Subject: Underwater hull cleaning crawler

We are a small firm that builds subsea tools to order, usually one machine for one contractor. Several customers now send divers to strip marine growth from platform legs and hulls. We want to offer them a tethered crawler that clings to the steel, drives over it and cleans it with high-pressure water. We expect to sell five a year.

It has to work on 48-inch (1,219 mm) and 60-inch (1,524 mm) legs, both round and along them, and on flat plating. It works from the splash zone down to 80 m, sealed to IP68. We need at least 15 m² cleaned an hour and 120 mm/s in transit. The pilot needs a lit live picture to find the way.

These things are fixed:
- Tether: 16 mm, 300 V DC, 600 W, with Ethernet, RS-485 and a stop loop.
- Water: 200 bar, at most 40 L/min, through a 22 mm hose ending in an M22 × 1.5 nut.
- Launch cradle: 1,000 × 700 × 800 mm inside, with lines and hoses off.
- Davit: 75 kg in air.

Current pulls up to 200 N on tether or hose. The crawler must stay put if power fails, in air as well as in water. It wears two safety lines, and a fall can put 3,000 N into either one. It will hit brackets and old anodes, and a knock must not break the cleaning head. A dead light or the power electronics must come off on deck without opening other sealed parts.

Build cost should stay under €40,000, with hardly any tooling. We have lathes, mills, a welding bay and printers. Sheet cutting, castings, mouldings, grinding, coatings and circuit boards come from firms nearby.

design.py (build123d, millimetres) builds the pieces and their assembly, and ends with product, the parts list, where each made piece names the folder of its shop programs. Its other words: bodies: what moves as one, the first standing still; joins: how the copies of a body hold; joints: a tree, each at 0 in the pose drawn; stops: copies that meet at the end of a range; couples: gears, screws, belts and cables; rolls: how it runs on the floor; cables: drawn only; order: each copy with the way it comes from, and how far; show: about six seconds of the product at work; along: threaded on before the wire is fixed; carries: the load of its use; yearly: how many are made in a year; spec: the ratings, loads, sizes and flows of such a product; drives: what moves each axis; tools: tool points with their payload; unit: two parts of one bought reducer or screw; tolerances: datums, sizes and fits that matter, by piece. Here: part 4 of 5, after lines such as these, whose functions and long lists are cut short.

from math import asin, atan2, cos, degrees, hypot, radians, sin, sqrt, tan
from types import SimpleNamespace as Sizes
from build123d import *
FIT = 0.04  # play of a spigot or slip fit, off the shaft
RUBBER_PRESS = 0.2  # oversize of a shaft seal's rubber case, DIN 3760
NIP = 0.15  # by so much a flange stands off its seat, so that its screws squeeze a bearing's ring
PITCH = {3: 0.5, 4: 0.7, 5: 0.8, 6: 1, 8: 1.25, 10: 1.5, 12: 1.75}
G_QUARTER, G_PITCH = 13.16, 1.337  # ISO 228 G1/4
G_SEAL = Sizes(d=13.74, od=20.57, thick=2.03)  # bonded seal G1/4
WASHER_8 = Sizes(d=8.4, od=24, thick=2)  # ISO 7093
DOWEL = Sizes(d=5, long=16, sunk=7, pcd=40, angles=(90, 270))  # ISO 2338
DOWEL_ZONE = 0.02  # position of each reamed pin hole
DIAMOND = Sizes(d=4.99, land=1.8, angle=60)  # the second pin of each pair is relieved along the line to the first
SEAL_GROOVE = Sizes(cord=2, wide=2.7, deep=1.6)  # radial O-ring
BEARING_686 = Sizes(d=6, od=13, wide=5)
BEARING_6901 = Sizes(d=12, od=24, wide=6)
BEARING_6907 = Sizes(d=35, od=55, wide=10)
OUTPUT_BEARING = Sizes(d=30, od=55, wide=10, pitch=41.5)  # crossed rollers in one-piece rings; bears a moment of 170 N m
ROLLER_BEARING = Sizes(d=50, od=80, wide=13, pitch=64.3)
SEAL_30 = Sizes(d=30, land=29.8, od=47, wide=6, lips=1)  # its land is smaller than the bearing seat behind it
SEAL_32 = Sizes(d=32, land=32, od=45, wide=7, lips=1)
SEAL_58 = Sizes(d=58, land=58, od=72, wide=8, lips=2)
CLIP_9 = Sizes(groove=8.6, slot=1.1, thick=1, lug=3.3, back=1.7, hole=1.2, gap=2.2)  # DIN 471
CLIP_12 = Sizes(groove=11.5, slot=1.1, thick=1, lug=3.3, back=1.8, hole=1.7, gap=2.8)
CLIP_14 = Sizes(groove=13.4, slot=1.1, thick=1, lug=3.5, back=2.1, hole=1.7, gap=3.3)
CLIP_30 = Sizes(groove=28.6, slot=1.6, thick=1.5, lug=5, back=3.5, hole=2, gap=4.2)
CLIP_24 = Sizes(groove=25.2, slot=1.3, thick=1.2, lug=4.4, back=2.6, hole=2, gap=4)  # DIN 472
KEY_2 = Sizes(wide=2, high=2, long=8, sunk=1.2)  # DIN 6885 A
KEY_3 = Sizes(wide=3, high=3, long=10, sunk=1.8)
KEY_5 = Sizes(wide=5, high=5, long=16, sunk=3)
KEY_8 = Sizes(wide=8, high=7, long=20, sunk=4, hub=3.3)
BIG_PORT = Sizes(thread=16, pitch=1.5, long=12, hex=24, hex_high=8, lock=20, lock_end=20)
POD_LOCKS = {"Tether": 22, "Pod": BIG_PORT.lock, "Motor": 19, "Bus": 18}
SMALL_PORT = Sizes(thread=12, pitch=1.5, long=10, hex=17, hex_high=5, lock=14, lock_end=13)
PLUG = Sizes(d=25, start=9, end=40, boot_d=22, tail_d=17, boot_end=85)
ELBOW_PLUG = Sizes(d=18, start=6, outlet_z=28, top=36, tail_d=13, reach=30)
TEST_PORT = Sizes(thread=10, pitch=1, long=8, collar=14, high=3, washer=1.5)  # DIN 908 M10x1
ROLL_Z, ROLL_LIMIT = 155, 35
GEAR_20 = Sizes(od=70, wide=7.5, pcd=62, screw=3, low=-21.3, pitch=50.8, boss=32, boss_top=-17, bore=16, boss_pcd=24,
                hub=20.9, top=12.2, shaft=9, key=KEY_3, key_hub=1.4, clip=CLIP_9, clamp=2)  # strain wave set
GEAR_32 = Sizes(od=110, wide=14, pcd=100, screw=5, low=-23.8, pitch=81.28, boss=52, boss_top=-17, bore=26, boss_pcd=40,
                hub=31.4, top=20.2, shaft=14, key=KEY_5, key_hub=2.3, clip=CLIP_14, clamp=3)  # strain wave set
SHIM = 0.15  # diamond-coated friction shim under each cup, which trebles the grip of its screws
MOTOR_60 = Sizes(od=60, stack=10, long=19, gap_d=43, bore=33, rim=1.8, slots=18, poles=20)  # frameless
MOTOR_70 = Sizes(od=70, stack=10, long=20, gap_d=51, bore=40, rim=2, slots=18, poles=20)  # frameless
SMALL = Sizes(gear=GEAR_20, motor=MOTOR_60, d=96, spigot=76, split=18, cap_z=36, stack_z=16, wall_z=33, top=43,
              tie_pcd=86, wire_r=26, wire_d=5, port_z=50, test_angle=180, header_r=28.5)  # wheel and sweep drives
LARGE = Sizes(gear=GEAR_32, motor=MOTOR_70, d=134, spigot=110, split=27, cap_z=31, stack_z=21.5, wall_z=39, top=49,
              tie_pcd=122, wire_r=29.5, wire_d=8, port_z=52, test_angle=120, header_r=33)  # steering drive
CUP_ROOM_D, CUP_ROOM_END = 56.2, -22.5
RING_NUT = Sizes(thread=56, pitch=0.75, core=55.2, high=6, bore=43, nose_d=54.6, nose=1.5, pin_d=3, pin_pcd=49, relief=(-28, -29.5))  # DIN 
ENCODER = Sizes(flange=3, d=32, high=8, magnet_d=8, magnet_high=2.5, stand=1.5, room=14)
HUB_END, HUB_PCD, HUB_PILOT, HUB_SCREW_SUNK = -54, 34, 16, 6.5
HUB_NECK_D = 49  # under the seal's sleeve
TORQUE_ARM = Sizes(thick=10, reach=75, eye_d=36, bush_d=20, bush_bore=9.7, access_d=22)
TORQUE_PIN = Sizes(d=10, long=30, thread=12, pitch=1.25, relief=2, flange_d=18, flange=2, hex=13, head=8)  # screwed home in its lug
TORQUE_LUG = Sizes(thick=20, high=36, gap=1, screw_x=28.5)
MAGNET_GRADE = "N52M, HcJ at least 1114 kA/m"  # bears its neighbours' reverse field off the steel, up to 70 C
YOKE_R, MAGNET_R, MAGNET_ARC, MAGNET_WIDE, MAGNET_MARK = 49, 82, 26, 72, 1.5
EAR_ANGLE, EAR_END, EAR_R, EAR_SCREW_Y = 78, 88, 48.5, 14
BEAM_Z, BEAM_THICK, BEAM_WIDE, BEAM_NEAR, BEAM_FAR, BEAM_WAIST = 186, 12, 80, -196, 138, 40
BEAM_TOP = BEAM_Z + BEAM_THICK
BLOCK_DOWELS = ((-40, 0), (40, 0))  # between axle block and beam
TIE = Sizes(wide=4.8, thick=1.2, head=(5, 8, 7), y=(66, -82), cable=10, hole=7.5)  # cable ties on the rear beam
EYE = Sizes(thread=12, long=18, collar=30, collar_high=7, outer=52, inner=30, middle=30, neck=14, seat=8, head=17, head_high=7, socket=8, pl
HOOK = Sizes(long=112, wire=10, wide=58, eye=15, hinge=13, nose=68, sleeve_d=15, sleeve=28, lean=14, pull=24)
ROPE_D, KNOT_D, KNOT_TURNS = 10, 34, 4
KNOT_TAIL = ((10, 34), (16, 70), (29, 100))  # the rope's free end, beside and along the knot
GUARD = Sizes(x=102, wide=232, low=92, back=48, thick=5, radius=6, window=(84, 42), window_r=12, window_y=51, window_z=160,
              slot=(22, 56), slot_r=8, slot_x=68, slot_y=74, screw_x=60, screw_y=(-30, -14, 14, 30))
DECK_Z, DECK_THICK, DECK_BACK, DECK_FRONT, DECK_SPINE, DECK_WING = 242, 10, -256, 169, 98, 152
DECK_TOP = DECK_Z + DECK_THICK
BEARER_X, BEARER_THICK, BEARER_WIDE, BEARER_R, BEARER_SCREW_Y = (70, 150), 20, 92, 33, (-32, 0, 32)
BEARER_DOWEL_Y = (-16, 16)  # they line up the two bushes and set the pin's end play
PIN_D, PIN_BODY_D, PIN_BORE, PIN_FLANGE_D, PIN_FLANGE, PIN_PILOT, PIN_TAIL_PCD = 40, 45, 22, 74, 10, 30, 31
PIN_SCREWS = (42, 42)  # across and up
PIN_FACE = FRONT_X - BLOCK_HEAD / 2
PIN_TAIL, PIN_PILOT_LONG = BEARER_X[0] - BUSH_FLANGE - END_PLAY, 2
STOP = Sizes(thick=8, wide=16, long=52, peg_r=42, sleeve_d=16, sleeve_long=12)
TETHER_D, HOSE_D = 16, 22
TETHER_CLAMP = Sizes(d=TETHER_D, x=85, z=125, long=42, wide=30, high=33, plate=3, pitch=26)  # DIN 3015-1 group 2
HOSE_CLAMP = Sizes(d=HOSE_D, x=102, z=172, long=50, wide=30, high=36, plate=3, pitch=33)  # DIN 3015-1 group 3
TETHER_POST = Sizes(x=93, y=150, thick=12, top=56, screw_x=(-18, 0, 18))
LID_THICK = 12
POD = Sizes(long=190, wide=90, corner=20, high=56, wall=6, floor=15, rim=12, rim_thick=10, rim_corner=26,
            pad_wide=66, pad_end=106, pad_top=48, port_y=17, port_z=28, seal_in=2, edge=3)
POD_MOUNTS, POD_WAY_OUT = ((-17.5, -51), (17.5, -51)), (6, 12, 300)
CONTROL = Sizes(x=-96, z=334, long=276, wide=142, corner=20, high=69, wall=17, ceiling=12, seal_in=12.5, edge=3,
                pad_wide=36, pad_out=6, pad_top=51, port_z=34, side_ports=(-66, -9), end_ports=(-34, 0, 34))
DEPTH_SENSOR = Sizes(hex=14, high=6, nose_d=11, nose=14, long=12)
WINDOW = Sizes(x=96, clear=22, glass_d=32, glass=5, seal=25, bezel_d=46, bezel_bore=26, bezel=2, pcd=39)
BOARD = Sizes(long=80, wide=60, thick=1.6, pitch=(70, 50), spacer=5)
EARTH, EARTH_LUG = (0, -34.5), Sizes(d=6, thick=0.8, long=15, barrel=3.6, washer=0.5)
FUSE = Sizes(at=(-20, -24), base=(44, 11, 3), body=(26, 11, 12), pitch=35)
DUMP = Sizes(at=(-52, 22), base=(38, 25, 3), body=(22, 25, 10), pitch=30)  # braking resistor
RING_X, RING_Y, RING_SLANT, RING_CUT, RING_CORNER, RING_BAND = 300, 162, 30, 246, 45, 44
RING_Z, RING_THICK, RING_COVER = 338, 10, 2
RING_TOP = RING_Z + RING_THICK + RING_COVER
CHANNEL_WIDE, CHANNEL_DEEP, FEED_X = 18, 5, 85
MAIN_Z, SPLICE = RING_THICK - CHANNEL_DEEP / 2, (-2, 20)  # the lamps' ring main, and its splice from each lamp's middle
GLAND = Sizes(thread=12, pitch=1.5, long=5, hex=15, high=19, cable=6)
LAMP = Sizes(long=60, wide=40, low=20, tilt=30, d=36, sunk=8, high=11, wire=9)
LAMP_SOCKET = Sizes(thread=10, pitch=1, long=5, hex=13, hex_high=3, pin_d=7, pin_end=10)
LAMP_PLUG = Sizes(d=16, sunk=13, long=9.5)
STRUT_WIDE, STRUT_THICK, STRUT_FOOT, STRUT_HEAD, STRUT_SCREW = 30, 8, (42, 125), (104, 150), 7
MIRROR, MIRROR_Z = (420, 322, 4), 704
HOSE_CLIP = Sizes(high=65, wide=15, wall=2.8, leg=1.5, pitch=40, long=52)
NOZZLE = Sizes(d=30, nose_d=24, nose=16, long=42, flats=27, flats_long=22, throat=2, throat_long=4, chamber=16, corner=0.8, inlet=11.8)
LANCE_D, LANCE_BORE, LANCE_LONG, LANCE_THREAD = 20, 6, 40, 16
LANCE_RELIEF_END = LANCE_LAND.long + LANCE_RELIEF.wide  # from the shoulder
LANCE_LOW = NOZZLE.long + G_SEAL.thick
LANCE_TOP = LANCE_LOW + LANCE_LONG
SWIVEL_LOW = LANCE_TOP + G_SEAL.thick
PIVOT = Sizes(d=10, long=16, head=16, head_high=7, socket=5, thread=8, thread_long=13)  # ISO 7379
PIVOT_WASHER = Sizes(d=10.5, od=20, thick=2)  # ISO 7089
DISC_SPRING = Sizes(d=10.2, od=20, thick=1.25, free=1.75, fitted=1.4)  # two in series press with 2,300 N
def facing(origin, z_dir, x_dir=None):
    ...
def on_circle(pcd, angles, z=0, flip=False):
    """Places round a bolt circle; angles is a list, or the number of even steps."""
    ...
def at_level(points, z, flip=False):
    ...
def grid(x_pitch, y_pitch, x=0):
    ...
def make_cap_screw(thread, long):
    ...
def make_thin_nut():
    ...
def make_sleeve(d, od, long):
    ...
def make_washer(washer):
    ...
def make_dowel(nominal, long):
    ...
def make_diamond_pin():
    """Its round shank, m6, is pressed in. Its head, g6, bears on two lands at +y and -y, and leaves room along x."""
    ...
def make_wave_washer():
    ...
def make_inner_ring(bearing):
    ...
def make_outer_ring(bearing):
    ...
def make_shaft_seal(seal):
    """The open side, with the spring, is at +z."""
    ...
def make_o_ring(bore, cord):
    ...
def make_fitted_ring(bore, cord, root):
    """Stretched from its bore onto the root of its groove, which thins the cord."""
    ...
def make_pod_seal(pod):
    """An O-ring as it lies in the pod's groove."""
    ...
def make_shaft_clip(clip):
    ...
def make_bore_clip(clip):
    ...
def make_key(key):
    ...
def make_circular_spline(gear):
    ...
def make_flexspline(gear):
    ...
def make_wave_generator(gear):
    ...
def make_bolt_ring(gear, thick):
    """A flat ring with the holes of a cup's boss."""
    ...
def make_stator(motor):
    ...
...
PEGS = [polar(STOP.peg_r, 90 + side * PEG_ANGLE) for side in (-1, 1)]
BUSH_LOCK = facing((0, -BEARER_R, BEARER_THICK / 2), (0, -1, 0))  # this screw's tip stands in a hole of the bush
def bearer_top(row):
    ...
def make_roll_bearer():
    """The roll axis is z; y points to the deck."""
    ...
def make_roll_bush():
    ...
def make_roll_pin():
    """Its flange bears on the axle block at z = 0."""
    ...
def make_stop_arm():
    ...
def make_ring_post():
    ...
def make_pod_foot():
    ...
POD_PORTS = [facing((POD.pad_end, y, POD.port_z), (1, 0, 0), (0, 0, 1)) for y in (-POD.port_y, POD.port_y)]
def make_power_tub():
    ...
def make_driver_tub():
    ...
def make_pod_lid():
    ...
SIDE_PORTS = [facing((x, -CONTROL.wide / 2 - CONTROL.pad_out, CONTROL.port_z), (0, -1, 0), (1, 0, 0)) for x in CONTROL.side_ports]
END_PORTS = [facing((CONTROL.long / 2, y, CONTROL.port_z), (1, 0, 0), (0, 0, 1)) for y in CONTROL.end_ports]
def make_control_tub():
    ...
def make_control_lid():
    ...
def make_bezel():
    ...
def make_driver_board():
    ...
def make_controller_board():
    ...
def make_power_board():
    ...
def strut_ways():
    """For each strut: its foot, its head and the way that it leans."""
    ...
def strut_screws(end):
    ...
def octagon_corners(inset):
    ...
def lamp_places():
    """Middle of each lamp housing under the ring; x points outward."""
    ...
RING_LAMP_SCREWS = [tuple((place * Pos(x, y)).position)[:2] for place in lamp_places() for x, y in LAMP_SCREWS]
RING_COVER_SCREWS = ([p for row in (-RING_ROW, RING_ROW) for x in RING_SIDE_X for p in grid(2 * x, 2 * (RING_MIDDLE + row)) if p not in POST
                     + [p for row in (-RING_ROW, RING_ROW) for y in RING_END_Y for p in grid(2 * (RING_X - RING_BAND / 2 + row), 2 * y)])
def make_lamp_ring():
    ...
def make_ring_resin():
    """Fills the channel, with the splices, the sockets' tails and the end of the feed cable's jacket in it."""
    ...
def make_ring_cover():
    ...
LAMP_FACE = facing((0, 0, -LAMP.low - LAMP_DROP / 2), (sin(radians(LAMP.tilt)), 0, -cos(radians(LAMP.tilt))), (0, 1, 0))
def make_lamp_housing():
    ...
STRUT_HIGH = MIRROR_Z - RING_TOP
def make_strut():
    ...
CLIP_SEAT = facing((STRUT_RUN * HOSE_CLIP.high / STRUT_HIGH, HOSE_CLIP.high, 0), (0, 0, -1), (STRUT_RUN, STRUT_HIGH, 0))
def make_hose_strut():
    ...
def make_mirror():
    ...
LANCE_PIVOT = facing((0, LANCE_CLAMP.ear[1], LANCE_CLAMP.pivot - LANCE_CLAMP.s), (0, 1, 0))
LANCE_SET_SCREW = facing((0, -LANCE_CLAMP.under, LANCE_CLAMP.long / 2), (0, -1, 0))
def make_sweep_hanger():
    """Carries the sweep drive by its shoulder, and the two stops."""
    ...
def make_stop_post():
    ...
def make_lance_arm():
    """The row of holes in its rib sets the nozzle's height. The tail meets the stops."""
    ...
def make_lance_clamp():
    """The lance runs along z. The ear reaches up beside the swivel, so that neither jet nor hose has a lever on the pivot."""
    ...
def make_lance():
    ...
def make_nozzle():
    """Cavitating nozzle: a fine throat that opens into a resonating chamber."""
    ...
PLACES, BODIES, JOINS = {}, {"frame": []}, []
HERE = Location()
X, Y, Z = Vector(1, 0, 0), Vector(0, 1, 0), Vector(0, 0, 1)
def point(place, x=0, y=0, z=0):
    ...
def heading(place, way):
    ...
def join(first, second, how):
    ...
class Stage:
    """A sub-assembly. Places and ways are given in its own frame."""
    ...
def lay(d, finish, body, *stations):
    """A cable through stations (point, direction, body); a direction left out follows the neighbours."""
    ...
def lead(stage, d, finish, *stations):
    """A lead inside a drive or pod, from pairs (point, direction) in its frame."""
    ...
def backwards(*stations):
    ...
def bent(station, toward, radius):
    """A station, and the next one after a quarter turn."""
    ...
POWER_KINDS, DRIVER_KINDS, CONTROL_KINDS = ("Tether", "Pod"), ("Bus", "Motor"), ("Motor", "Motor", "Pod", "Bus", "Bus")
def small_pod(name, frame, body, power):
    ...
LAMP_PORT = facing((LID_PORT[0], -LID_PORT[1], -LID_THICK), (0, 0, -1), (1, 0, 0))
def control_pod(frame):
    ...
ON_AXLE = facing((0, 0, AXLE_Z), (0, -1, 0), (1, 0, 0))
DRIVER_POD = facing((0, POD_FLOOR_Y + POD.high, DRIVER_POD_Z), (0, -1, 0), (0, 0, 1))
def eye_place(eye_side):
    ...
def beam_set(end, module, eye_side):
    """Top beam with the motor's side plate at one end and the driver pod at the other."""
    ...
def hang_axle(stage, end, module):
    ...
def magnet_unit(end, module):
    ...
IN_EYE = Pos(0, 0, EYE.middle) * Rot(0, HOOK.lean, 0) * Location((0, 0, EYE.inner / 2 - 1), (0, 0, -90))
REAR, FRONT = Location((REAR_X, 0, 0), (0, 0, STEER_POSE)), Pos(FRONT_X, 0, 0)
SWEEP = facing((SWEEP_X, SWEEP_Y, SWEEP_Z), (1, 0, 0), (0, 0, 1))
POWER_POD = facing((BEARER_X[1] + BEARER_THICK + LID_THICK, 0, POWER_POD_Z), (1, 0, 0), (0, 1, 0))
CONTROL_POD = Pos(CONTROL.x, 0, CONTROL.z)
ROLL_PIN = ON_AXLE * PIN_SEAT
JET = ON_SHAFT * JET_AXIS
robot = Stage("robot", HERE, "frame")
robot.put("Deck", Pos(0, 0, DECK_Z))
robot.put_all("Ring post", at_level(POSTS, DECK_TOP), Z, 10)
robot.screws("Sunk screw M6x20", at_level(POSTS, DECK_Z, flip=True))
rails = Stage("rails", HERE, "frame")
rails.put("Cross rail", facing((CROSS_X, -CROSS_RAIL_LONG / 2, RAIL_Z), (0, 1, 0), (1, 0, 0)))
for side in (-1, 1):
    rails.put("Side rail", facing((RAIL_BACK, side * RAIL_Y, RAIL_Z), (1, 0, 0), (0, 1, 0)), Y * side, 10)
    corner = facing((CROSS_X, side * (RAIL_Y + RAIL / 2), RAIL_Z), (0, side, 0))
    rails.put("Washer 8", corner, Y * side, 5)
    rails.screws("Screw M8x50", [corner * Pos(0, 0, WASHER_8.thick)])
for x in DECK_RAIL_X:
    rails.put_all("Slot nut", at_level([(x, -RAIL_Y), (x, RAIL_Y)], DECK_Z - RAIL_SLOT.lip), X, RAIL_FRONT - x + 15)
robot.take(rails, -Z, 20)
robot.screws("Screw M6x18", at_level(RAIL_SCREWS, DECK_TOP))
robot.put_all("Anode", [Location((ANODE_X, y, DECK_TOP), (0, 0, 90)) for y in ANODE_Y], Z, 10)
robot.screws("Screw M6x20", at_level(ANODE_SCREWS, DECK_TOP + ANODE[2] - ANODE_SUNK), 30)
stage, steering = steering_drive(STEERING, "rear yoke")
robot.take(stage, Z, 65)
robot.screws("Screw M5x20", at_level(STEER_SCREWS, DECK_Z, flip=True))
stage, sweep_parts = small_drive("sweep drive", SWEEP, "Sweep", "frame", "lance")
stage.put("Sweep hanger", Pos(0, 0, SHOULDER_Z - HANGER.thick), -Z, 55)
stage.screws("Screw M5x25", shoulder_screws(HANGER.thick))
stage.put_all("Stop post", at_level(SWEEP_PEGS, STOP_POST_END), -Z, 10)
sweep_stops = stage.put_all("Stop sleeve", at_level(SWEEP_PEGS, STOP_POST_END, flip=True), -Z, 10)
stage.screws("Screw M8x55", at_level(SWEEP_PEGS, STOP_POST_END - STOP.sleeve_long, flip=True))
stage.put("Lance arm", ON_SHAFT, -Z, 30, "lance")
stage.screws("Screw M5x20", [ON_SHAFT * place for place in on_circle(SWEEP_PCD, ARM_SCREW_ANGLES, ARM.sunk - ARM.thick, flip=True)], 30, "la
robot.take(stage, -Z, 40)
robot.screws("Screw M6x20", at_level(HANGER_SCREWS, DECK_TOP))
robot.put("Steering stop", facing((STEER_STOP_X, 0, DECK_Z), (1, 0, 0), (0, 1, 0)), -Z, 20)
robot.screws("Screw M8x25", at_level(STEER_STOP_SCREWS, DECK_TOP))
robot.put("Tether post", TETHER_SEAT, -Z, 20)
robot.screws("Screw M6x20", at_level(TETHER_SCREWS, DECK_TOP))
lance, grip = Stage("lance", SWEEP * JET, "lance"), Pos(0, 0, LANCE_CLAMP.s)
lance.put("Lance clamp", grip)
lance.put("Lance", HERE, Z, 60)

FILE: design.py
lance.screws("Set screw M8x10", [grip * LANCE_SET_SCREW * Pos(0, 0, -FIT / 2)])
lance.put("Lance seal", Pos(0, 0, NOZZLE.long), -Z, 20)
lance.put("Nozzle", HERE, -Z, 20)
lance.put("Lance seal", Pos(0, 0, LANCE_TOP), Z, 20)
SWIVEL_PLACE = Pos(0, 0, SWIVEL_LOW)
lance.put("Swivel", SWIVEL_PLACE, Z, 40)
lance.put("Pivot washer", grip * LANCE_PIVOT, Y, 10)  # stuck on with grease
robot.take(lance, -X, 30)
pivot, spring_z = SWEEP * JET * grip * LANCE_PIVOT, PIVOT.long - 2 * DISC_SPRING.fitted
stage = Stage("lance pivot", pivot, "lance")
stage.put("Lance pivot")
for piece, place in (("Disc spring", Pos(0, 0, spring_z + DISC_SPRING.fitted)), ("Disc spring", Location((0, 0, spring_z + DISC_SPRING.fitted), (180, 0, 0))),
                     ("Pivot washer", Pos(0, 0, spring_z - PIVOT_WASHER.thick))):
    stage.put(piece, place, -Z, 35)
robot.take(stage, Vector(heading(pivot, Z)), 30)


def bearer_set(name, x, outside):
    stage = Stage(name, HERE, "frame")
    place = facing((x, 0, ROLL_Z), (1, 0, 0), (0, 1, 0))
    bearer = stage.put("Roll bearer", place)
    join(stage.put("Roll bush", facing((x + BEARER_THICK * (outside > 0), 0, ROLL_Z), (outside, 0, 0), (0, 0, -1)), X * outside, 25), bearer, "press")
    stage.screws("Screw M5x12", [place * BUSH_LOCK])
    stage.dowels(bearer, [place * hole for hole in bearer_top(BEARER_DOWEL_Y)])
    return stage


stage = bearer_set("rear bearer", BEARER_X[0], -1)
pegs = [facing((BEARER_X[0], y, ROLL_Z + z), (-1, 0, 0)) for y, z in PEGS]
roll_stops = stage.put_all("Stop sleeve", pegs, -X, 10)
stage.screws("Screw M8x25", [place * Pos(0, 0, STOP.sleeve_long) for place in pegs])
robot.take(stage, -Z, 20)
robot.take(bearer_set("front bearer", BEARER_X[1], 1), -Z, 20)
robot.screws("Screw M8x25", at_level(BEARER_SCREWS, DECK_TOP))

robot.put_all("Pod foot", at_level(FEET, DECK_TOP), Z, 80)
robot.take(control_pod(CONTROL_POD), Z, 40)
robot.screws("Screw M5x100", at_level(FEET, DECK_Z, flip=True))

# The ring is wired and potted on the bench. Gland and sockets shut every hole in its channel.
stage = Stage("lamp ring", Pos(0, 0, RING_Z), "frame")
ring = stage.put("Lamp ring")
stage.screws("Cable gland", at_level([(FEED_X, -RING_MIDDLE)], 0, flip=True), 10)
stage.put_all("Lamp socket", lamp_places(), -Z, 10)
join(stage.step([stage.copy("Ring resin", Pos(0, 0, RING_THICK - CHANNEL_DEEP))], in_place="poured")[0], ring, "glue")
stage.put("Ring cover", Pos(0, 0, RING_THICK), Z, 10)
stage.screws("Ring screw M4x10", at_level(RING_COVER_SCREWS, RING_THICK + RING_COVER))
robot.take(stage, Z, 90)
robot.screws("Ring screw M5x25", at_level(POSTS, RING_TOP))
for k, place in enumerate(lamp_places()):
    stage = Stage(f"lamp {k + 1}", Pos(0, 0, RING_Z) * place, "frame")
    housing = stage.put("Lamp housing")
    join(stage.put("Lamp", LAMP_FACE * Pos(0, 0, -LAMP.sunk), Vector(heading(LAMP_FACE, Z)), 15), housing, "glue")
    join(stage.put("Lamp plug", Pos(0, 0, -LAMP_PLUG.sunk), Z, 15), housing, "glue")  # the leads between the two are potted with it
    robot.take(stage, path=[Z * -(LAMP_SOCKET.pin_end + 1), Vector(heading(place, X)) * 50])
    for x, finish in ((-0.8, "red plastic"), (0.8, "black plastic")):
        lead(stage, 1.2, finish, ((x, 0, -LAMP.low - 4.2), (0, 0, 1)), ((x, 0, -LAMP_PLUG.sunk), (0, 0, 1)))
        lead(stage, 1.2, finish, ((x, 0, LAMP_SOCKET.long), (0, 0, 1)), ((x, 4, LAMP_SOCKET.long + 4), (0, 1, 0)), ((*SPLICE, MAIN_Z), (0, 1, 0)))
robot.screws("Ring screw M4x20", at_level(RING_LAMP_SCREWS, RING_TOP))

for foot, head, lean in strut_ways():
    across = lean.cross(Z)
    place, far_rear = facing(foot + Z * RING_TOP - across * STRUT_THICK / 2, across, lean), foot.X < 0 < foot.Y
    robot.put("Hose strut" if far_rear else "Strut", place, (head - foot + Z * STRUT_HIGH).normalized(), 70)
    if far_rear:
        CLIP = place * CLIP_SEAT
for side in (-1, 1):
    feet = at_level([(x, y) for x, y in strut_screws(0) if side * y > 0], RING_Z, flip=True)
    robot.step([robot.copy("Screw M4x20", place) for place in feet], path=[[0, 0, -24], [0, side * 60, 0]])
robot.put("Mirror", Pos(0, 0, MIRROR_Z), Z, 10)
robot.screws("Screw M4x12", at_level(strut_screws(1), MIRROR_Z + MIRROR[2]))

stage, rear_eye = beam_set("rear", REAR, -1)
steering_stops = stage.put_all("Stop sleeve", at_level(STEER_PEGS, BEAM_TOP), Z, 10)
stage.screws("Screw M8x25", at_level(STEER_PEGS, BEAM_TOP + STOP.sleeve_long))
robot.take(stage, -Z, 60)
robot.screws("Screw M6x16", [REAR * place for place in on_circle(HUB_PCD, 6, BEAM_Z + HUB_SCREW_SUNK, flip=True)], 28, "rear yoke")
rear = hang_axle(robot, "rear", REAR)

module = Stage("front module", FRONT, "front yoke")
stage, front_eye = beam_set("front", FRONT, 1)
module.take(stage, Z, 0)
front = hang_axle(module, "front", FRONT)
module.put("Roll pin", ROLL_PIN, -X, 25)
module.screws("Screw M8x25", [ROLL_PIN * place for place in at_level(grid(*PIN_SCREWS), PIN_FLANGE)], 190)
module.put("Guard", HERE, X, 60)

module.screws("Screw M5x16", at_level(GUARD_SCREWS, BEAM_TOP + GUARD.thick))
robot.take(module, X, 240)
TAIL = FRONT * ROLL_PIN * Pos(0, 0, PIN_FACE - PIN_TAIL)
robot.put("Stop arm", TAIL, -X, 25, "front yoke")
robot.screws("Screw M5x16", [TAIL * place for place in on_circle(PIN_TAIL_PCD, 4, STOP.thick)], body="front yoke")

robot.take(small_pod("power pod", POWER_POD, "frame", power=True), path=[way * far for way, far in zip((X, -Z, Y), POD_WAY_OUT)])
for side, place in zip((-1, 1), at_level(POD_MOUNTS, -LID_THICK - BEARER_THICK, flip=True)):
    robot.step([robot.copy("Screw M6x30", POWER_POD * place)], path=[[-34, 0, 0], [0, side * 45, 0], [0, 0, -120]])


BOOTS = {kind: "Plug boot" if kind == "Pod" else f"{kind} boot" for kind in POD_LOCKS}


def plug(kind, place, body):
    """Plugs a cable into a pod. Returns where the cable leaves the boot."""
    robot.step([robot.copy(part, place, body) for part in (f"{kind} plug", BOOTS[kind])], Vector(heading(place, Z)), 14)
    return point(place, z=PLUG.boot_end), heading(place, Z), body


def elbow_tail(place, body):
    return point(place, ELBOW_PLUG.reach, 0, ELBOW_PLUG.outlet_z), heading(place, X), body


def elbow(place, body):
    robot.put("Elbow plug", place, Vector(heading(place, Z)), 10, body)
    return elbow_tail(place, body)


to_steering, to_sweep, to_power, to_front, to_rear = (plug(kind, CONTROL_POD * place, "frame") for kind, place in zip(CONTROL_KINDS, SIDE_PORTS + END_PORTS))
tether, power_out = (plug(kind, POWER_POD * place, "frame") for kind, place in zip(POWER_KINDS, POD_PORTS))
rear_in, rear_out = (plug(kind, REAR * DRIVER_POD * place, "rear yoke") for kind, place in zip(DRIVER_KINDS, POD_PORTS))
front_in, front_out = (plug(kind, FRONT * DRIVER_POD * place, "front yoke") for kind, place in zip(DRIVER_KINDS, POD_PORTS))
rear_motor, front_motor, steering_motor, sweep_motor = (
    elbow(parts.frame * port_place(drive) * Rot(0, 0, turn), parts.body)
    for parts, drive, turn in ((rear, SMALL, 180), (front, SMALL, 180), (steering, LARGE, 180), (sweep_parts, SMALL, -60)))

for end, place, eye_side, run in (("rear", REAR, -1, ((0, 4, 170), (-5, 12, 360))), ("front", FRONT, 1, ((35, -10, 100), (120, -20, 160), (190, -45, 305)))):
    body = f"{end} yoke"
    bow = (HOOK.wide - HOOK.wire) / 2
    tied = place * eye_place(eye_side) * IN_EYE * Location((HOOK_GATE_X - bow, 0, HOOK.long - 1.5 * HOOK.wire - bow), (0, -HOOK.pull, 0)) * Pos(0, 0, bow + HOOK.wire / 2)
    robot.step([robot.copy("Knot", tied, body)], in_place="tied")
    lay(ROPE_D, "#1d2a4a rope", body, (point(tied), heading(tied, Z)), (point(tied, z=45), heading(tied, Z)), *[point(tied, *at) for at in run])
    lay(ROPE_D, "#1f5a48 rope", body, *[point(tied, -eye_side * aside, 0, z) for aside, z in KNOT_TAIL])
    robot.take(magnet_unit(end, place), -Z, 60)
    robot.screws("Screw M6x14", [place * ON_AXLE * ear for ear in ear_places(EAR_R)], body=body)


def anchor(piece, c, screw):
    """Screws a pipe clamp to the tether post. Returns the stations at its two ends."""
    seat = facing((c.x, TETHER_POST.y, c.z), (0, 1, 0), (1, 0, 0))
    robot.put(piece, seat, Y, 10)
    robot.screws(screw, [seat * Pos(0, side * c.pitch / 2, c.high + c.plate) for side in (-1, 1)])
    return [(point(seat, side * c.wide / 2, 0, c.high / 2), [-1, 0, 0], "frame") for side in (1, -1)]


tether_held, hose_held = anchor("Tether clamp", TETHER_CLAMP, "Screw M6x45"), anchor("Hose clamp", HOSE_CLAMP, "Screw M6x50")
robot.put("Hose clip", CLIP, Vector(heading(CLIP, Z)), 10)
robot.screws("Screw M5x8", [CLIP * Pos(side * HOSE_CLIP.pitch / 2, 0, HOSE_CLIP.leg) for side in (-1, 1)])
for y in TIE.y:
    join(robot.step([robot.copy("Cable tie", REAR * Pos(-BEAM_WIDE / 2, y, BEAM_Z), "rear yoke")], in_place="tied")[0], "Top beam-1", "tie")

WRAPS, SHEATH = {}, "#39424f rubber"


def wrapped(piece, d, *points, ends=None):
    """A stretch of cable under spiral wrap; `ends` are its first and last direction. Returns its stations."""
    course = Edge.make_spline([Vector(p) for p in points], tangents=ends and [Vector(way).normalized() for way in ends])
    WRAPS[piece] = course, d
    robot.step([robot.copy(piece, HERE)], in_place="wound")
    count = round(course.length / 45)
    return [(tuple(course @ (k / count)), course % (k / count)) for k in range(count + 1)]


lay(TETHER_D, SHEATH, "frame", *bent(tether, (-0.15, 0, -1), 52), ((170, 210, 136), (-0.6, -0.7, -0.3)), *tether_held,
    bent(tether_held[1], Y, 54)[1], *wrapped("Tether wrap", TETHER_D, (16, 250, 127), (20, 310, 143), (34, 385, 185), (60, 465, 250)))
rise = bent(power_out, (0.35, 0, 1), 54)
lay(16, SHEATH, "frame", to_power, *wrapped("Power cable wrap", 16, (215, -40, 380), (290, -2, 402), (352, 62, 428), (372, 130, 430), (338, 192, 420),
                                            (274, 234, 391), rise[1][0], ends=((1, 0.15, 0.25), -Vector(rise[1][1]))), *backwards(power_out))
lay(16, SHEATH, "frame", to_front, (225, 18, 368), *wrapped("Bus cable wrap", 16, (330, 58, 372), (430, 98, 376), (466, 126, 378), (482, 170, 378),
                                                            ends=((1, 0.38, 0.04), (0, 1, 0))), *backwards(*bent(front_in, X, 54)))
lay(16, SHEATH, "frame", to_rear, ((185, 44, 372), (1, 0.55, 0.1)), ((212, 94, 382), (-0.1, 1, 0.15)), ((156, 139, 390), (-1, -0.12, 0)),
    *wrapped("Rear cable wrap", 16, (90, 114, 390), (30, 103, 390), (-60, 103, 389), (-145, 102, 391), (-212, 112, 402), (-255, 156, 420),
             (-254, 215, 436), (-205, 252, 432)), (-146, 244, 388), *backwards(rear_in))
lay(16, SHEATH, "frame", *bent(front_out, -Y, 54), (298, 128, 388),
    *wrapped("Front cable wrap", 16, (262, 66, 398), (205, 18, 400), (158, -48, 396), (146, -120, 388), (170, -176, 372), (202, -220, 335),
             (218, -234, 275), (238, -216, 216)), *backwards(front_motor))
tied = [(point(REAR, (TIE.cable - BEAM_WIDE) / 2, y, BEAM_TOP + TIE.cable / 2), heading(REAR, -Y)) for y in TIE.y]
lay(TIE.cable, SHEATH, "rear yoke", *bent(rear_out, heading(REAR, Vector(-0.2, -1, 0)), 36.5), *[(point(REAR, -32, 174, z), -Z) for z in (322, 250)],
    (point(REAR, -48, 118, 204.5), heading(REAR, Vector(0, -1, -0.1))), tied[0], (point(REAR, -63, 0, 204), heading(REAR, -Y)), tied[1], point(REAR, -54, -126, 201), point(REAR, -62, -158, 178), *backwards(rear_motor))
lay(10, SHEATH, "frame", to_steering, (-150, -200, 338), (-112, -188, 304), (-96, -125, 304), *backwards(steering_motor))
lay(10, SHEATH, "frame", to_sweep, (-95, -203, 338), (-58, -198, 292), (20, -194, 276), (90, -200, 268), (145, -200, 243), *backwards(sweep_motor))
lay(6, SHEATH, "frame", elbow_tail(CONTROL_POD * LAMP_PORT, "frame"), (68, -52, 288), (FEED_X, -105, 284),
    ((FEED_X, -RING_MIDDLE, RING_Z - GLAND.high - 2), (0, 0, 1)), ((FEED_X, -RING_MIDDLE, RING_Z + MAIN_Z), (0, 0, 1)))
splices = [(tuple(point(place, *SPLICE, RING_Z + MAIN_Z)), Vector(heading(place, Y))) for place in lamp_places()]
splices.append(((FEED_X, -RING_MIDDLE, RING_Z + MAIN_Z), X))
channel, main = [Vector(x, y, RING_Z + MAIN_Z) for x, y in octagon_corners(RING_BAND / 2 - SPLICE[0])], list(splices)
for here, after in zip(channel, channel[1:] + channel[:1]):
    way = (after - here).normalized()
    main += [(tuple(here + way * 12), way), (tuple(after - way * 12), way)]
main.sort(key=lambda station: atan2(station[0][1], station[0][0]))
ends = [k for k, station in enumerate(main) if station in splices]
for start, end in zip(ends, ends[1:] + [ends[0] + len(main)]):
    lay(2.5, "white plastic", "frame", *(main + main)[start:end + 1])
HOSE_END, in_clip = SWEEP * JET * SWIVEL_PLACE * SWIVEL_TAIL, CLIP * Pos(0, 0, HOSE_D / 2)
lay(HOSE_D, SHEATH, "frame", (point(HOSE_END), heading(HOSE_END, Z), "lance"), (6, -170, 224), (-42, -203, 260),
    *wrapped("Hose wrap", HOSE_D, (-95, -225, 300), (-178, -243, 385), (-216, -215, 456), (-200, -158, 500), (-140, -92, 497),
             ends=((-0.72, -0.28, 0.63), (0.85, 0.4, -0.33))),
    (-55, -76, 456), (20, -78, 416), (92, -50, 398), ((120, 10, 396), (0, 1, 0.1)), ((48, 86, 414), (-1, 0.08, 0.05)),
    *[(point(in_clip, y=side * HOSE_CLIP.wide / 2), heading(in_clip, Y)) for side in (-1, 1)],
    (-135, 132, 420), (-200, 144, 442), (-246, 182, 472), (-252, 255, 492), (-224, 335, 497),
    # From here a slack bight leads down to the hose clamp, so that no pull from the surface reaches the mast
    (-130, 415, 490), (0, 415, 460), (110, 330, 405), (168, 235, 320),
    *backwards(*bent(backwards(hose_held[0])[0], (0, 0.35, 1), 68)), hose_held[1], bent(hose_held[1], Y, 68)[1], (16, 310, 185), (8, 375, 215), (4, 440, 260))


# ==== Pieces

ALUMINIUM, STAINLESS = "aluminium 6061-T6", "stainless steel 316"
PALE, GREY, DARK = "#a9bab4 anodised aluminium", "#6f7f82 anodised aluminium", "#23262b anodised aluminium"


def made(material, finish, *names):
    return {name: {"folder": name.lower().replace(" ", "_"), "material": material, "finish": finish} for name in names}


def bought(name, material, finish, grams, **words):
    return {"bought": name, "material": material, "finish": finish, "grams": grams, **words}


def thread(male, d, pitch, start, end, place=HERE):
    return {"male": male, "d": d, "pitch": pitch, "from": point(place, z=start), "to": point(place, z=end)}


def socket_threads(port, lock):
    return [thread(True, port.thread, port.pitch, -port.long, 0), thread(True, lock, 1, port.hex_high, port.lock_end)]


def connector(kind, rating):
    lock = POD_LOCKS[kind]
    mate = f"{rating}, 30 bar, keyed, lock thread M{lock}x1"
    return {f"{kind} socket": bought(f"subsea bulkhead connector M16x1.5 with face seal, {mate}", STAINLESS, "stainless steel", 55, threads=socket_threads(BIG_PORT, lock)),
            f"{kind} plug": bought(f"subsea cable plug with moulded boot, {mate}", STAINLESS, "stainless steel", 55, threads=[thread(False, lock, 1, PLUG.start, BIG_PORT.lock_end)]),
            BOOTS[kind]: bought(f"subsea cable plug with moulded boot, {mate}", "polyurethane", "black rubber", 20)}


def reducer(kind, size, ratio, torque, grams):
    name = f"strain wave reducer, cup component set {size}, {ratio} to 1, {torque} N m"
    return {f"{kind} {part}": bought(name, material, "bright steel", g)
            for part, material, g in zip(("circular spline", "flexspline", "wave generator"), ("cast iron", "alloy steel", "bearing steel"), grams)}


def motor_pieces(names, size, grams):
    name = f"frameless BLDC motor kit {size} N m, 48 V, with Hall sensor board"
    looks = (("laminated silicon steel", "steel"), ("copper, potted", "copper"), ("steel ring with neodymium magnets", "nickel"))
    return {piece: bought(name, *look, g) for piece, look, g in zip(names, looks, grams)}


def circlip(d, clip, grams, kind="shaft circlip DIN 471"):
    return {f"Circlip {d}": bought(f"{kind} {d} x {clip.thick}, groove {clip.groove} x {clip.slot}, stainless",
                                   "stainless spring steel", "stainless steel", grams, flexible=True)}


def screw(name):
    # A4-80, or class 12.9 inside the reducers. All go in with thread locker, which isn't drawn
    kind, size = name.rsplit(" ", 1)
    standard = {"Sunk screw": "ISO10642", "Set screw": "ISO4026"}.get(kind, "ISO4762")
    finish = {"Ring screw": "black stainless steel", "Gear screw": "blackened steel"}.get(kind, "stainless steel")
    return {"bought": f"{standard} {size}", "material": "alloy steel 42CrMo4" if kind == "Gear screw" else STAINLESS, "finish": finish}


BRAKE_NAME = "spring-applied brake 0.5 N m, 24 V, bore 8, 46 x 27, flange"
EYE_NAME = "swivel eye bolt M12 x 18, turns all round, 500 kg in every direction, stainless"
CARABINER_NAME = "screw-gate carabiner, pear shape 112 x 58, 22 kN"
# The radial O-rings are drawn as they lie in their grooves, stretched by 2 to 4%.
O_RINGS = {"Case seal": (71, 2, SMALL.spigot - 2 * SEAL_GROOVE.deep), "Steering case seal": (104, 2, LARGE.spigot - 2 * SEAL_GROOVE.deep),
           "Seal plate O-ring": (75, 2, ROLLER_BEARING.od - 2 * SEAL_GROOVE.deep), "Hub O-ring": (44, 2, HUB_NECK_D - 2 * SEAL_GROOVE.deep),
           "Axle cap O-ring": (51, AXLE_CAP_RING.cord, AXLE_CAP_RING.root)}  # bore when free, cord, root of the groove
PIECES = {
    **made(ALUMINIUM, GREY, "Gear case", "Motor case", "Wheel cap", "Steering case", "Steering motor case", "Steering cap", "Seal plate"),
    **made(ALUMINIUM, PALE, "Axle cap", "Hub guard", "Pod neck", "Power tub", "Driver tub", "Pod lid", "Control tub", "Control lid",
           "Pod foot", "Lamp ring", "Ring cover", "Lamp housing", "Ring post"),
    **made(ALUMINIUM, DARK, "Sweep cap", "Axle block", "Top beam", "Side plate", "Gusset", "Deck", "Roll bearer", "Lance arm", "Lance clamp",
           "Torque arm", "Torque lug", "Corner block", "Sweep hanger", "Stop post", "Steering stop", "Tether post"),
    **made(ALUMINIUM, "#59616b anodised aluminium", "Wheel", "Far plate", "Strut", "Hose strut"),
    **made(ALUMINIUM, "aluminium", "Bearing spacer"),
    **made("aluminium 6063-T6", "#8d949c anodised aluminium", "Side rail", "Cross rail"),
    **made("aluminium 5052-H32", DARK, "Guard"),
    **made("aluminium 5052-H32", "polished aluminium", "Mirror"),
    **made(STAINLESS, "stainless steel", "Axle", "Sweep shaft", "Steering hub", "Clamp ring", "Steering clamp ring", "Magnet can", "Magnet cheek",
           "Roll pin", "Stop arm", "Bezel", "Lance", "Axle sleeve", "Axle washer", "Steering sleeve", "Bearing nut", "Torque pin"),
    **made("stainless steel 420", "stainless steel", "Nozzle", "Wheel rotor shaft", "Sweep rotor shaft", "Steering rotor shaft"),
    **made("mild steel S235", "#7a3b2a paint", "Magnet yoke"),
    **made("acetal (POM)", "white plastic", "Roll bush"),
    **made("rubber CR", "#25282b rubber", "Tyre"),
    **made("FR4", "green", "Driver board", "Controller board", "Power board"),
    **reducer("Wheel", 20, 160, 40, (130, 56, 84)),
    **reducer("Sweep", 20, 100, 40, (130, 56, 84)),
    **reducer("Steering", 32, 160, 137, (445, 178, 267)),
    **motor_pieces(("Stator", "Windings", "Rotor"), "60 x 10, bore 33, 0.5", (67.9, 72.4, 53.6)),
    **motor_pieces(("Steering stator", "Steering windings", "Steering rotor"), "70 x 10, bore 40, 0.75", (89.2, 105.8, 71.6)),
    "Friction shim": bought("diamond-coated steel friction shim 16.4 x 31 x 0.15 for a size 20 cup", "spring steel", "nickel", 0.6),
    "Steering friction shim": bought("diamond-coated steel friction shim 26.4 x 51 x 0.15 for a size 32 cup", "spring steel", "nickel", 1.5),
    "Wave washer": bought("bearing preload wave washer 10.2 x 12.8 x 0.15, 3 waves, 1.4 high when free", "spring steel", "blackened steel", 0.06, flexible=True),
    "Dowel": {"bought": f"ISO2338 {DOWEL.d}x{DOWEL.long}", "material": STAINLESS, "finish": "stainless steel"},
    "Diamond pin": bought(f"diamond locating pin {DOWEL.d} x {DOWEL.long}, round shank m6 x {DOWEL.sunk}, head g6 with lands {DIAMOND.land} wide, stainless",
                          STAINLESS, "stainless steel", 2.2),
    "Torque bush": bought("polyurethane bush for a 10 mm pin in a 20 mm eye, 10 long, 90 Shore A, 1.5 kN", "rubber", "black rubber", 3),
    "Drive header": bought("keyed wire-to-wire connector pair, 16 pins, 2 mm pitch, phases on two pins each", "PA6", "black plastic", 2),
    "Brake": bought(BRAKE_NAME, "mild steel S235", "zinc steel", 200),
    "Brake disc": bought(BRAKE_NAME, "steel hub, aluminium disc with linings", "black linings", 14),
    "Encoder": bought("multi-turn magnetic kit encoder 17 + 16 bit, 5 V, SSI with logic levels, flange 46", "aluminium", "black plastic", 22),
    "Encoder magnet": {"bought": "MAGNET 8x2.5"},
    **{f"{use} bearing {ring} ring": {"bought": f"BEARING {size}"} for use, size in (("Pilot", 686), ("Rotor", 6901)) for ring in ("outer", "inner")},
    **{f"Axle bearing {ring} ring": bought("stainless ball bearing 6907, 35 x 55 x 10", "stainless bearing steel", "ground steel", g) for ring, g in (("outer", 50), ("inner", 25))},
    **{f"Output bearing {ring} ring": bought("crossed roller bearing CRBH3010, 30 x 55 x 10, one-piece rings, no play when fitted", "bearing steel", "ground steel", g)
       for ring, g in (("outer", 74), ("inner", 46))},
    **{f"Steering bearing {ring} ring": bought("crossed roller bearing RB5013, 50 x 80 x 13", "bearing steel", "ground steel", g)
       for ring, g in (("outer", 156.8), ("inner", 113.2))},
    **{f"Shaft seal {s.d}": bought(f"rotary shaft seal {s.d} x {s.od} x {s.wide}, {'twin lips, ' * (s.lips - 1)}pressure type 10 bar, NBR, stainless spring", "rubber", "black rubber", g)
       for s, g in ((SEAL_32, 12), (SEAL_30, 14), (SEAL_58, 26))},
    **circlip(9, CLIP_9, 0.3), **circlip(12, CLIP_12, 0.5), **circlip(14, CLIP_14, 0.65), **circlip(30, CLIP_30, 3.2),
    **circlip(24, CLIP_24, 1.4, "bore circlip DIN 472"),
    **{f"Key {k.wide}": bought(f"parallel key DIN6885 A {k.wide} x {k.high} x {k.long}, stainless 316", STAINLESS, "stainless steel", g)
       for k, g in ((KEY_2, 0.2), (KEY_3, 0.7), (KEY_5, 2.9), (KEY_8, 8))},
    **{name: bought(f"O-ring {bore} x {cord}, NBR 70", "rubber NBR", "black rubber", round(0.003 * (bore + cord) * cord**2, 1)) for name, (bore, cord, _) in O_RINGS.items()},
    "Window O-ring": {"bought": "ORING 25x2", "material": "rubber NBR"},
    "Pod O-ring": bought("O-ring 158.34 x 3.53, NBR 70", "rubber NBR", "black rubber", 6),
    "Control O-ring": bought("O-ring 221.84 x 3.53, NBR 70", "rubber NBR", "black rubber", 9),
    "Bonded seal": bought("bonded seal M10, 10.7 x 16 x 1.5, nitrile, stainless, 400 bar", STAINLESS, "stainless steel", 1.2),
    "Lance seal": bought("bonded seal G 1/4, 13.74 x 20.57 x 2.03, nitrile, stainless, 400 bar", STAINLESS, "stainless steel", 2.4),
    "Washer 8": bought(f"large washer ISO7093 M8, {WASHER_8.od} x {WASHER_8.thick}, stainless", STAINLESS, "stainless steel", 6.3),
    "Test plug": bought("screw plug DIN908 M10x1, stainless 316, hexagon socket 5", STAINLESS, "stainless steel", 7.3,
                        threads=[thread(True, TEST_PORT.thread, TEST_PORT.pitch, -TEST_PORT.long, 0)]),
    "Depth sensor": bought("pressure and temperature sensor M10x1, 30 bar, 3.3 V, I2C", STAINLESS, "stainless steel", 18,
                           threads=[thread(True, TEST_PORT.thread, TEST_PORT.pitch, -DEPTH_SENSOR.long, 0)]),
    **connector("Tether", "inlet with 11 pins, earth leading, 10 A, 600 V"), **connector("Pod", "12 contacts, 20 A, 300 V"),
    **connector("Motor", "12 contacts, 10 A, 300 V"), **connector("Bus", "6 contacts, 20 A, 300 V"),
    "Drive socket": bought("subsea bulkhead connector M12x1.5 with face seal, 16 pins, 10 A, 30 bar", STAINLESS, "stainless steel", 22,
                           threads=socket_threads(SMALL_PORT, SMALL_PORT.lock)),
    "Elbow plug": bought("subsea right-angle cable plug with locking sleeve, 16 pins, 10 A, 30 bar", "polyurethane", "black plastic", 20,
                         threads=[thread(False, SMALL_PORT.lock, 1, ELBOW_PLUG.start, SMALL_PORT.lock_end)]),
    "Board spacer": bought("aluminium round spacer M3 x 5, plain, outside 6", "aluminium", "aluminium", 0.3),
    "Converter": bought("isolated DC-DC converter, half brick on base plate, 300 V to 48 V, 600 W", "aluminium, potted", "black plastic", 150),
    "Fuse holder": bought("covered chassis fuse holder with ceramic fuse 5 x 20, 3.15 A, 400 V DC", "PA6", "black plastic", 6),
    "Braking resistor": bought("thick-film power resistor SOT-227, 22 ohm, 200 W", "ceramic on a copper base", "black plastic", 30),
    "Earth lug": bought("crimp ring lug M3 for the earth wire, 1.5 mm2", "tinned copper", "tin", 0.7),
    "Lock washer": bought("toothed lock washer DIN6798 A 3.2, stainless", STAINLESS, "stainless steel", 0.1),
    "Cable gland": bought("cable gland M12x1.5 for 6 mm, IP68, stainless", STAINLESS, "stainless steel", 16,
                          threads=[thread(True, GLAND.thread, GLAND.pitch, -GLAND.long, 0)]),
    "Lamp socket": bought("subsea coaxial bulkhead connector M10x1 with face seal, 2 contacts, 3 A, 30 bar, wet-mate", STAINLESS, "stainless steel", 7,
                          threads=[thread(True, LAMP_SOCKET.thread, LAMP_SOCKET.pitch, 0, LAMP_SOCKET.long)]),
    "Lamp plug": bought("subsea coaxial plug insert for potting, 16 x 9.5, 2 contacts, 3 A, 30 bar, wet-mate", "rubber", "black rubber", 3),
    "Camera": bought("IP camera module 1080p with wide lens, 12 V 2 W", "aluminium", "black plastic", 45),
    "Window glass": bought("borosilicate sight glass 32 x 5", "glass", "clear", 9),
    "Lamp": bought("potted underwater LED module 36 x 11, 24 V 5 W, 30 bar", "aluminium and glass", "#fff1d6 plastic", 24),
    **{f"{kind} magnet": bought(f"neodymium arc magnet {MAGNET_GRADE}, radius {YOKE_R} to {MAGNET_R} x {MAGNET_ARC} degrees x {MAGNET_WIDE}, two counterbored M3 holes, epoxy coated, {poles}",
                                "neodymium", "black epoxy", 525)
       for kind, poles in (("North", "north pole outside"), ("South", "south pole outside"), ("Cross", "north pole at the chamfered, clockwise end of the arc"),
                           ("Counter", "north pole at the chamfered, anticlockwise end of the arc"))},
    "Magnet resin": bought("two-part epoxy potting resin, poured", "epoxy", "black epoxy", 18),
    "Ring resin": bought("two-part polyurethane potting resin for subsea cable joints, poured", "polyurethane", "black plastic", 130),
    "Tether clamp": bought("pipe clamp DIN3015-1 group 2 for 16 mm, ribbed PP halves with stainless cover plate", "PP", "black plastic", 50),
    "Hose clamp": bought("pipe clamp DIN3015-1 group 3 for 22 mm, ribbed PP halves with stainless cover plate", "PP", "black plastic", 62),
    "Hose clip": bought("two-hole saddle clip 22 mm, band 15 wide, rubber-lined stainless steel, M5", STAINLESS, "black rubber", 14),
    "Cable tie": bought("cable tie 4.8 x 200, nylon, 220 N", "PA6", "black plastic", 1, flexible=True),
    "Anode": bought("zinc hull anode 70 x 28 x 16, holes 40 apart", "zinc", "zinc", 180),
    "Stop sleeve": bought("rubber-bonded stainless bush 8 x 16 x 12", STAINLESS, "black rubber", 7),
    "Slot nut": bought("T-slot nut for profile, slot 8, M6, slide-in, stainless", STAINLESS, "stainless steel", 13.8, threads=[thread(False, 6, 1, 1.2, -6.4)]),
    "Eye bolt": bought(EYE_NAME, "duplex stainless steel", "stainless steel", 135),
    "Eye screw": bought(EYE_NAME, "duplex stainless steel", "stainless steel", 36, threads=[thread(True, EYE.thread, PITCH[12], -EYE.long, 0)]),
    "Eye nut": {"bought": "ISO4035 M12", "material": STAINLESS, "finish": "stainless steel"},
    "Carabiner": bought(CARABINER_NAME, "aluminium 7075-T6", "#1d8fd6 anodised aluminium", 62),
    "Carabiner gate": bought(CARABINER_NAME, "aluminium 7075-T6", "#b8431e anodised aluminium", 18),
    "Knot": bought("polyester rope 10 mm, its end tied in a barrel knot", "rope", "#23302e rope", 25),
    **{name: bought(f"spiral cable wrap for {d} mm, {course.length:.0f} long", "HDPE", "#8f9bb0 plastic", round(course.length * d / 400), flexible=True)
       for name, (course, d) in WRAPS.items()},
    "Swivel": bought("high-pressure swivel elbow G1/4 with 90 degree hose tail M22x1.5, stainless, 400 bar", STAINLESS, "stainless steel", 305,
                     threads=[thread(False, G_QUARTER, G_PITCH, 0, LANCE_THREAD)]),
    "Lance pivot": bought(f"shoulder screw ISO7379 {PIVOT.d} x {PIVOT.long}, M{PIVOT.thread}, stainless A4", STAINLESS, "stainless steel", 25,
                          threads=[thread(True, PIVOT.thread, PITCH[PIVOT.thread], -PIVOT.thread_long, 0)]),
    "Pivot washer": {"bought": "ISO7089 M10", "material": STAINLESS, "finish": "stainless steel"},
    "Disc spring": bought(f"disc spring {DISC_SPRING.od} x {DISC_SPRING.d} x {DISC_SPRING.thick}, {DISC_SPRING.free} high when free, stainless",
                          "stainless spring steel", "stainless steel", 2.3),
    **{name: screw(name) for name in PLACES if "crew M" in name},
}
PIECES["Lance"]["threads"] = [thread(True, G_QUARTER, G_PITCH, LANCE_LOW - LANCE_THREAD, LANCE_LOW - LANCE_RELIEF_END),
                              thread(True, G_QUARTER, G_PITCH, LANCE_TOP + LANCE_RELIEF_END, LANCE_TOP + LANCE_THREAD)]
PIECES["Gear case"]["threads"] = [thread(False, RING_NUT.thread, RING_NUT.pitch, CUP_ROOM_END, RING_NUT.relief[0])]
PIECES["Bearing nut"]["threads"] = [thread(True, RING_NUT.thread, RING_NUT.pitch, RING_NUT.nose, RING_NUT.high)]

PIECES["Torque pin"]["threads"] = [thread(True, TORQUE_PIN.thread, TORQUE_PIN.pitch, -TORQUE_PIN.relief, 1 - TORQUE_LUG.thick)]
PIECES["Torque lug"]["threads"] = [thread(False, TORQUE_PIN.thread, TORQUE_PIN.pitch, 0, -TORQUE_LUG.thick, LUG_PIN)]
PIECES["Nozzle"]["threads"] = [thread(False, G_QUARTER, G_PITCH, NOZZLE.long - LANCE_THREAD, NOZZLE.long)]

AXES = (  # joint, its drive, ratio, rated and peak N m, degrees a second, brake
    ("steering", steering, 160, 78, 218, 10, False),
    ("rear wheels", rear, 160, 40, 92, 96, True),
    ("front wheels", front, 160, 40, 92, 96, True),
    ("sweep", sweep_parts, 100, 35, 82, 180, False))


def pinned(holes, *datums):
    """The tolerances of a piece's pin holes. The datums are points on its seating face, and on its bore or spigot."""
    features = [{"at": point(hole, z=-DOWEL.sunk / 2), "size": "H7", "position": DOWEL_ZONE, "ra": 0.8} for hole in holes]
    return {"general": "ISO 2768-mK", "datums": [list(datum) for datum in datums], "features": features}


TOLERANCES = {
    "Top beam": pinned(on_circle(DOWEL.pcd, DOWEL.angles, BEAM_THICK) + at_level(BLOCK_DOWELS, BEAM_THICK), (0, BEAM_WAIST, 0), (0, 0, BEAM_THICK / 2)),
    "Axle block": pinned(block_dowels(), (0, BLOCK_TOP, 0), (0, 0, 0)),
    "Steering hub": pinned(on_circle(DOWEL.pcd, DOWEL.angles, HUB_END, flip=True), (0, HUB_PILOT, HUB_END + NIP), ((HUB_PILOT - FIT) / 2, 0, HUB_END - 2)),
    # The four holes in the deck are held to each other; their distance from the steering drive is free.
    "Deck": pinned(at_level(BEARER_DOWELS, DECK_THICK), ((sum(BEARER_X) + BEARER_THICK) / 2, 0, 0)),
    "Roll bearer": pinned(bearer_top(BEARER_DOWEL_Y), (BEARER_WIDE / 2 - 4, DECK_Z - ROLL_Z, BEARER_THICK / 2), (0, 0, BEARER_THICK / 2))}


def hinge(name, on, moves, place, way, **words):
    return {"name": name, "type": "hinge", "on": on, "moves": moves, "at": point(place), "axis": heading(place, way), **words}


if __name__ == "__main__":
    deck = make_deck()
    ring_post = make_ring_post()
    cross_rail = make_cross_rail()
    side_rail = make_side_rail()
    washer_8 = make_washer(WASHER_8)
    slot_nut = make_slot_nut()
    anode = make_anode()
    steering_case = make_steering_case()
    steering_hub = make_steering_hub()
    steering_bearing_outer_ring = make_outer_ring(ROLLER_BEARING)
    steering_bearing_inner_ring = make_inner_ring(ROLLER_BEARING)
    dowel = make_dowel(DOWEL.d, DOWEL.long)
    diamond_pin = make_diamond_pin()
    seal_plate = make_seal_plate()
    shaft_seal_58 = make_shaft_seal(SEAL_58)
    seal_plate_o_ring = make_fitted_ring(*O_RINGS["Seal plate O-ring"])
    steering_friction_shim = make_bolt_ring(GEAR_32, SHIM)
    steering_flexspline = make_flexspline(GEAR_32)
    steering_clamp_ring = make_steering_clamp_ring()
    steering_circular_spline = make_circular_spline(GEAR_32)
    steering_rotor_shaft = make_steering_rotor_shaft()
    steering_rotor = make_rotor(MOTOR_70)
    key_5 = make_key(KEY_5)
    steering_wave_generator = make_wave_generator(GEAR_32)
    circlip_14 = make_shaft_clip(CLIP_14)
    pilot_bearing_outer_ring = make_outer_ring(BEARING_686)
    pilot_bearing_inner_ring = make_inner_ring(BEARING_686)
    rotor_bearing_outer_ring = make_outer_ring(BEARING_6901)
    rotor_bearing_inner_ring = make_inner_ring(BEARING_6901)
    circlip_24 = make_bore_clip(CLIP_24)
    circlip_12 = make_shaft_clip(CLIP_12)
    steering_motor_case = make_steering_motor_case()
    wave_washer = make_wave_washer()
    steering_stator = make_stator(MOTOR_70)
    steering_windings = make_windings(MOTOR_70)
    steering_case_seal = make_fitted_ring(*O_RINGS["Steering case seal"])
    encoder_magnet = make_disc(ENCODER.magnet_d, ENCODER.magnet_high)
    encoder = make_encoder()
    steering_cap = make_steering_cap()
    drive_socket = make_socket(SMALL_PORT, SMALL_PORT.lock)
    gear_case = make_gear_case()
    output_bearing_outer_ring = make_outer_ring(OUTPUT_BEARING)
    output_bearing_inner_ring = make_inner_ring(OUTPUT_BEARING)
    bearing_nut = make_bearing_nut()
    sweep_shaft = make_sweep_shaft()
    circlip_30 = make_shaft_clip(CLIP_30)
    shaft_seal_30 = make_shaft_seal(SEAL_30)
    friction_shim = make_bolt_ring(GEAR_20, SHIM)
    sweep_flexspline = make_flexspline(GEAR_20)
    clamp_ring = make_clamp_ring()
    sweep_circular_spline = make_circular_spline(GEAR_20)
    sweep_rotor_shaft = make_sweep_rotor_shaft()
    rotor = make_rotor(MOTOR_60)
    key_3 = make_key(KEY_3)
    sweep_wave_generator = make_wave_generator(GEAR_20)
    circlip_9 = make_shaft_clip(CLIP_9)
    motor_case_piece = make_motor_case()
    stator = make_stator(MOTOR_60)
    windings = make_windings(MOTOR_60)
    case_seal = make_fitted_ring(*O_RINGS["Case seal"])
    sweep_cap = make_sweep_cap()
    lance_arm = make_lance_arm()
    lance_clamp = make_lance_clamp()
    lance_piece = make_lance()
    lance_seal = make_washer(G_SEAL)
    nozzle = make_nozzle()
    swivel = make_swivel()
    lance_pivot = make_shoulder_screw()
    pivot_washer = make_washer(PIVOT_WASHER)
    disc_spring = make_disc_spring()
    roll_bearer = make_roll_bearer()
    roll_bush = make_roll_bush()
    stop_sleeve = make_sleeve(8.2, STOP.sleeve_d, STOP.sleeve_long)
    power_tub = make_power_tub()
    pod_socket = make_socket(BIG_PORT, POD_LOCKS["Pod"])
    fuse_holder = make_footed(FUSE)
    bonded_seal = make_sleeve(10.7, 16, TEST_PORT.washer)
    test_plug = make_test_plug()
    pod_o_ring = make_pod_seal(POD)
    pod_lid = make_pod_lid()
    board_spacer = make_sleeve(3.2, 6, BOARD.spacer)
    power_board = make_power_board()
    converter = make_converter()
    lock_washer = make_sleeve(3.2, EARTH_LUG.d, EARTH_LUG.washer)
    earth_lug = make_earth_lug()
    pod_foot = make_pod_foot()
    control_tub = make_control_tub()
    window_o_ring = make_o_ring(WINDOW.seal, 2)
    window_glass = make_disc(WINDOW.glass_d, WINDOW.glass)
    bezel = make_bezel()
    camera = make_camera()
    control_o_ring = make_pod_seal(CONTROL)
    control_lid = make_control_lid()
    driver_board = make_driver_board()
    controller_board = make_controller_board()
    elbow_plug = make_elbow_plug()
    depth_sensor = make_depth_sensor()
    lamp_ring = make_lamp_ring()
    cable_gland = make_gland()
    lamp_socket = make_lamp_socket()
    ring_cover = make_ring_cover()
    lamp_housing = make_lamp_housing()
    lamp = make_lamp()
    lamp_plug = make_lamp_plug()
    strut = make_strut()
    hose_strut = make_hose_strut()
    mirror_piece = make_mirror()
    far_plate = make_far_plate()
    eye_bolt = make_eye_bolt()
    eye_screw = make_eye_screw()
    eye_nut = make_thin_nut()
    carabiner = make_carabiner()
    carabiner_gate = make_carabiner_gate()
    pod_neck = make_pod_neck()
    driver_tub = make_driver_tub()
    hub_guard = make_hub_guard()
    top_beam = make_top_beam()
    gusset = make_gusset()
    side_plate = make_side_plate()
    axle = make_axle()
    wheel_flexspline = make_flexspline(GEAR_20)
    wheel_circular_spline = make_circular_spline(GEAR_20)
    wheel_rotor_shaft = make_wheel_rotor_shaft()
    wheel_wave_generator = make_wave_generator(GEAR_20)
    key_2 = make_key(KEY_2)
    brake = make_brake_body()
    brake_disc = make_brake_disc()
    wheel_cap = make_wheel_cap()
    axle_block = make_axle_block()
    axle_bearing_outer_ring = make_outer_ring(BEARING_6907)
    axle_bearing_inner_ring = make_inner_ring(BEARING_6907)
    axle_cap = make_axle_cap()
    shaft_seal_32 = make_shaft_seal(SEAL_32)
    axle_cap_o_ring = make_fitted_ring(*O_RINGS["Axle cap O-ring"])
    bearing_spacer = make_bearing_spacer()
    key_8 = make_key(KEY_8)
    wheel = make_wheel()
    tyre = make_tyre()
    roll_pin = make_roll_pin()
    guard = make_guard()
    stop_arm = make_stop_arm()
    pod_plug = make_plug(POD_LOCKS["Pod"])
    plug_boot = make_boot()
    knot = make_knot()
    magnet_yoke = make_magnet_yoke()
    cross_magnet = make_magnet(north=-1)
    south_magnet = make_magnet()
    north_magnet = make_magnet()
    magnet_cheek = make_magnet_cheek()
    magnet_can = make_magnet_can()
    tether_clamp = make_pipe_clamp(TETHER_CLAMP)
    hose_clamp = make_pipe_clamp(HOSE_CLAMP)
    hose_clip = make_hose_clip()
    cable_tie = make_cable_tie()
    power_cable_wrap = make_spiral_wrap(*WRAPS["Power cable wrap"])
    rear_cable_wrap = make_spiral_wrap(*WRAPS["Rear cable wrap"])
    front_cable_wrap = make_spiral_wrap(*WRAPS["Front cable wrap"])
    hose_wrap = make_spiral_wrap(*WRAPS["Hose wrap"])
    bus_cable_wrap = make_spiral_wrap(*WRAPS["Bus cable wrap"])
    tether_wrap = make_spiral_wrap(*WRAPS["Tether wrap"])
    steering_sleeve = make_steering_sleeve()
    axle_sleeve = make_axle_sleeve()
    axle_washer = make_axle_washer()
    torque_arm = make_torque_arm()
    torque_lug = make_torque_lug()
    corner_block = make_corner_block()
    sweep_hanger = make_sweep_hanger()
    stop_post = make_stop_post()
    steering_stop = make_steering_stop()
    tether_post = make_tether_post()
    magnet_resin = make_magnet_resin()
    ring_resin = make_ring_resin()
    hub_o_ring = make_fitted_ring(*O_RINGS["Hub O-ring"])
    torque_pin = make_torque_pin()
    torque_bush = make_sleeve(TORQUE_ARM.bush_bore, TORQUE_ARM.bush_d + 2 * RUBBER_PRESS, TORQUE_ARM.thick)
    drive_header = make_header()
    braking_resistor = make_footed(DUMP)
    counter_magnet = make_magnet(north=1)
    tether_socket = make_socket(BIG_PORT, POD_LOCKS["Tether"])
    tether_plug = make_plug(POD_LOCKS["Tether"])
    tether_boot = make_boot()
    motor_socket = make_socket(BIG_PORT, POD_LOCKS["Motor"])
    motor_plug = make_plug(POD_LOCKS["Motor"])
    motor_boot = make_boot()
    bus_socket = make_socket(BIG_PORT, POD_LOCKS["Bus"])
    bus_plug = make_plug(POD_LOCKS["Bus"])
    bus_boot = make_boot()
    gear_screw_m3x12 = make_cap_screw(3, 12)
    gear_screw_m3x16 = make_cap_screw(3, 16)
    gear_screw_m5x16 = make_cap_screw(5, 16)
    gear_screw_m5x25 = make_cap_screw(5, 25)
    ring_screw_m4x10 = make_cap_screw(4, 10)
    ring_screw_m4x20 = make_cap_screw(4, 20)
    ring_screw_m5x25 = make_cap_screw(5, 25)
    screw_m3x6 = make_cap_screw(3, 6)
    screw_m3x8 = make_cap_screw(3, 8)
    screw_m3x12 = make_cap_screw(3, 12)
    screw_m3x35 = make_cap_screw(3, 35)
    screw_m4x12 = make_cap_screw(4, 12)
    screw_m5x25 = make_cap_screw(5, 25)
    screw_m4x20 = make_cap_screw(4, 20)
    screw_m5x8 = make_cap_screw(5, 8)
    screw_m5x12 = make_cap_screw(5, 12)
    screw_m5x16 = make_cap_screw(5, 16)
    screw_m5x20 = make_cap_screw(5, 20)
    screw_m5x45 = make_cap_screw(5, 45)
    screw_m5x55 = make_cap_screw(5, 55)
    screw_m5x80 = make_cap_screw(5, 80)
    screw_m5x100 = make_cap_screw(5, 100)
    screw_m6x16 = make_cap_screw(6, 16)
    screw_m6x18 = make_cap_screw(6, 18)
    screw_m6x20 = make_cap_screw(6, 20)
    screw_m6x25 = make_cap_screw(6, 25)
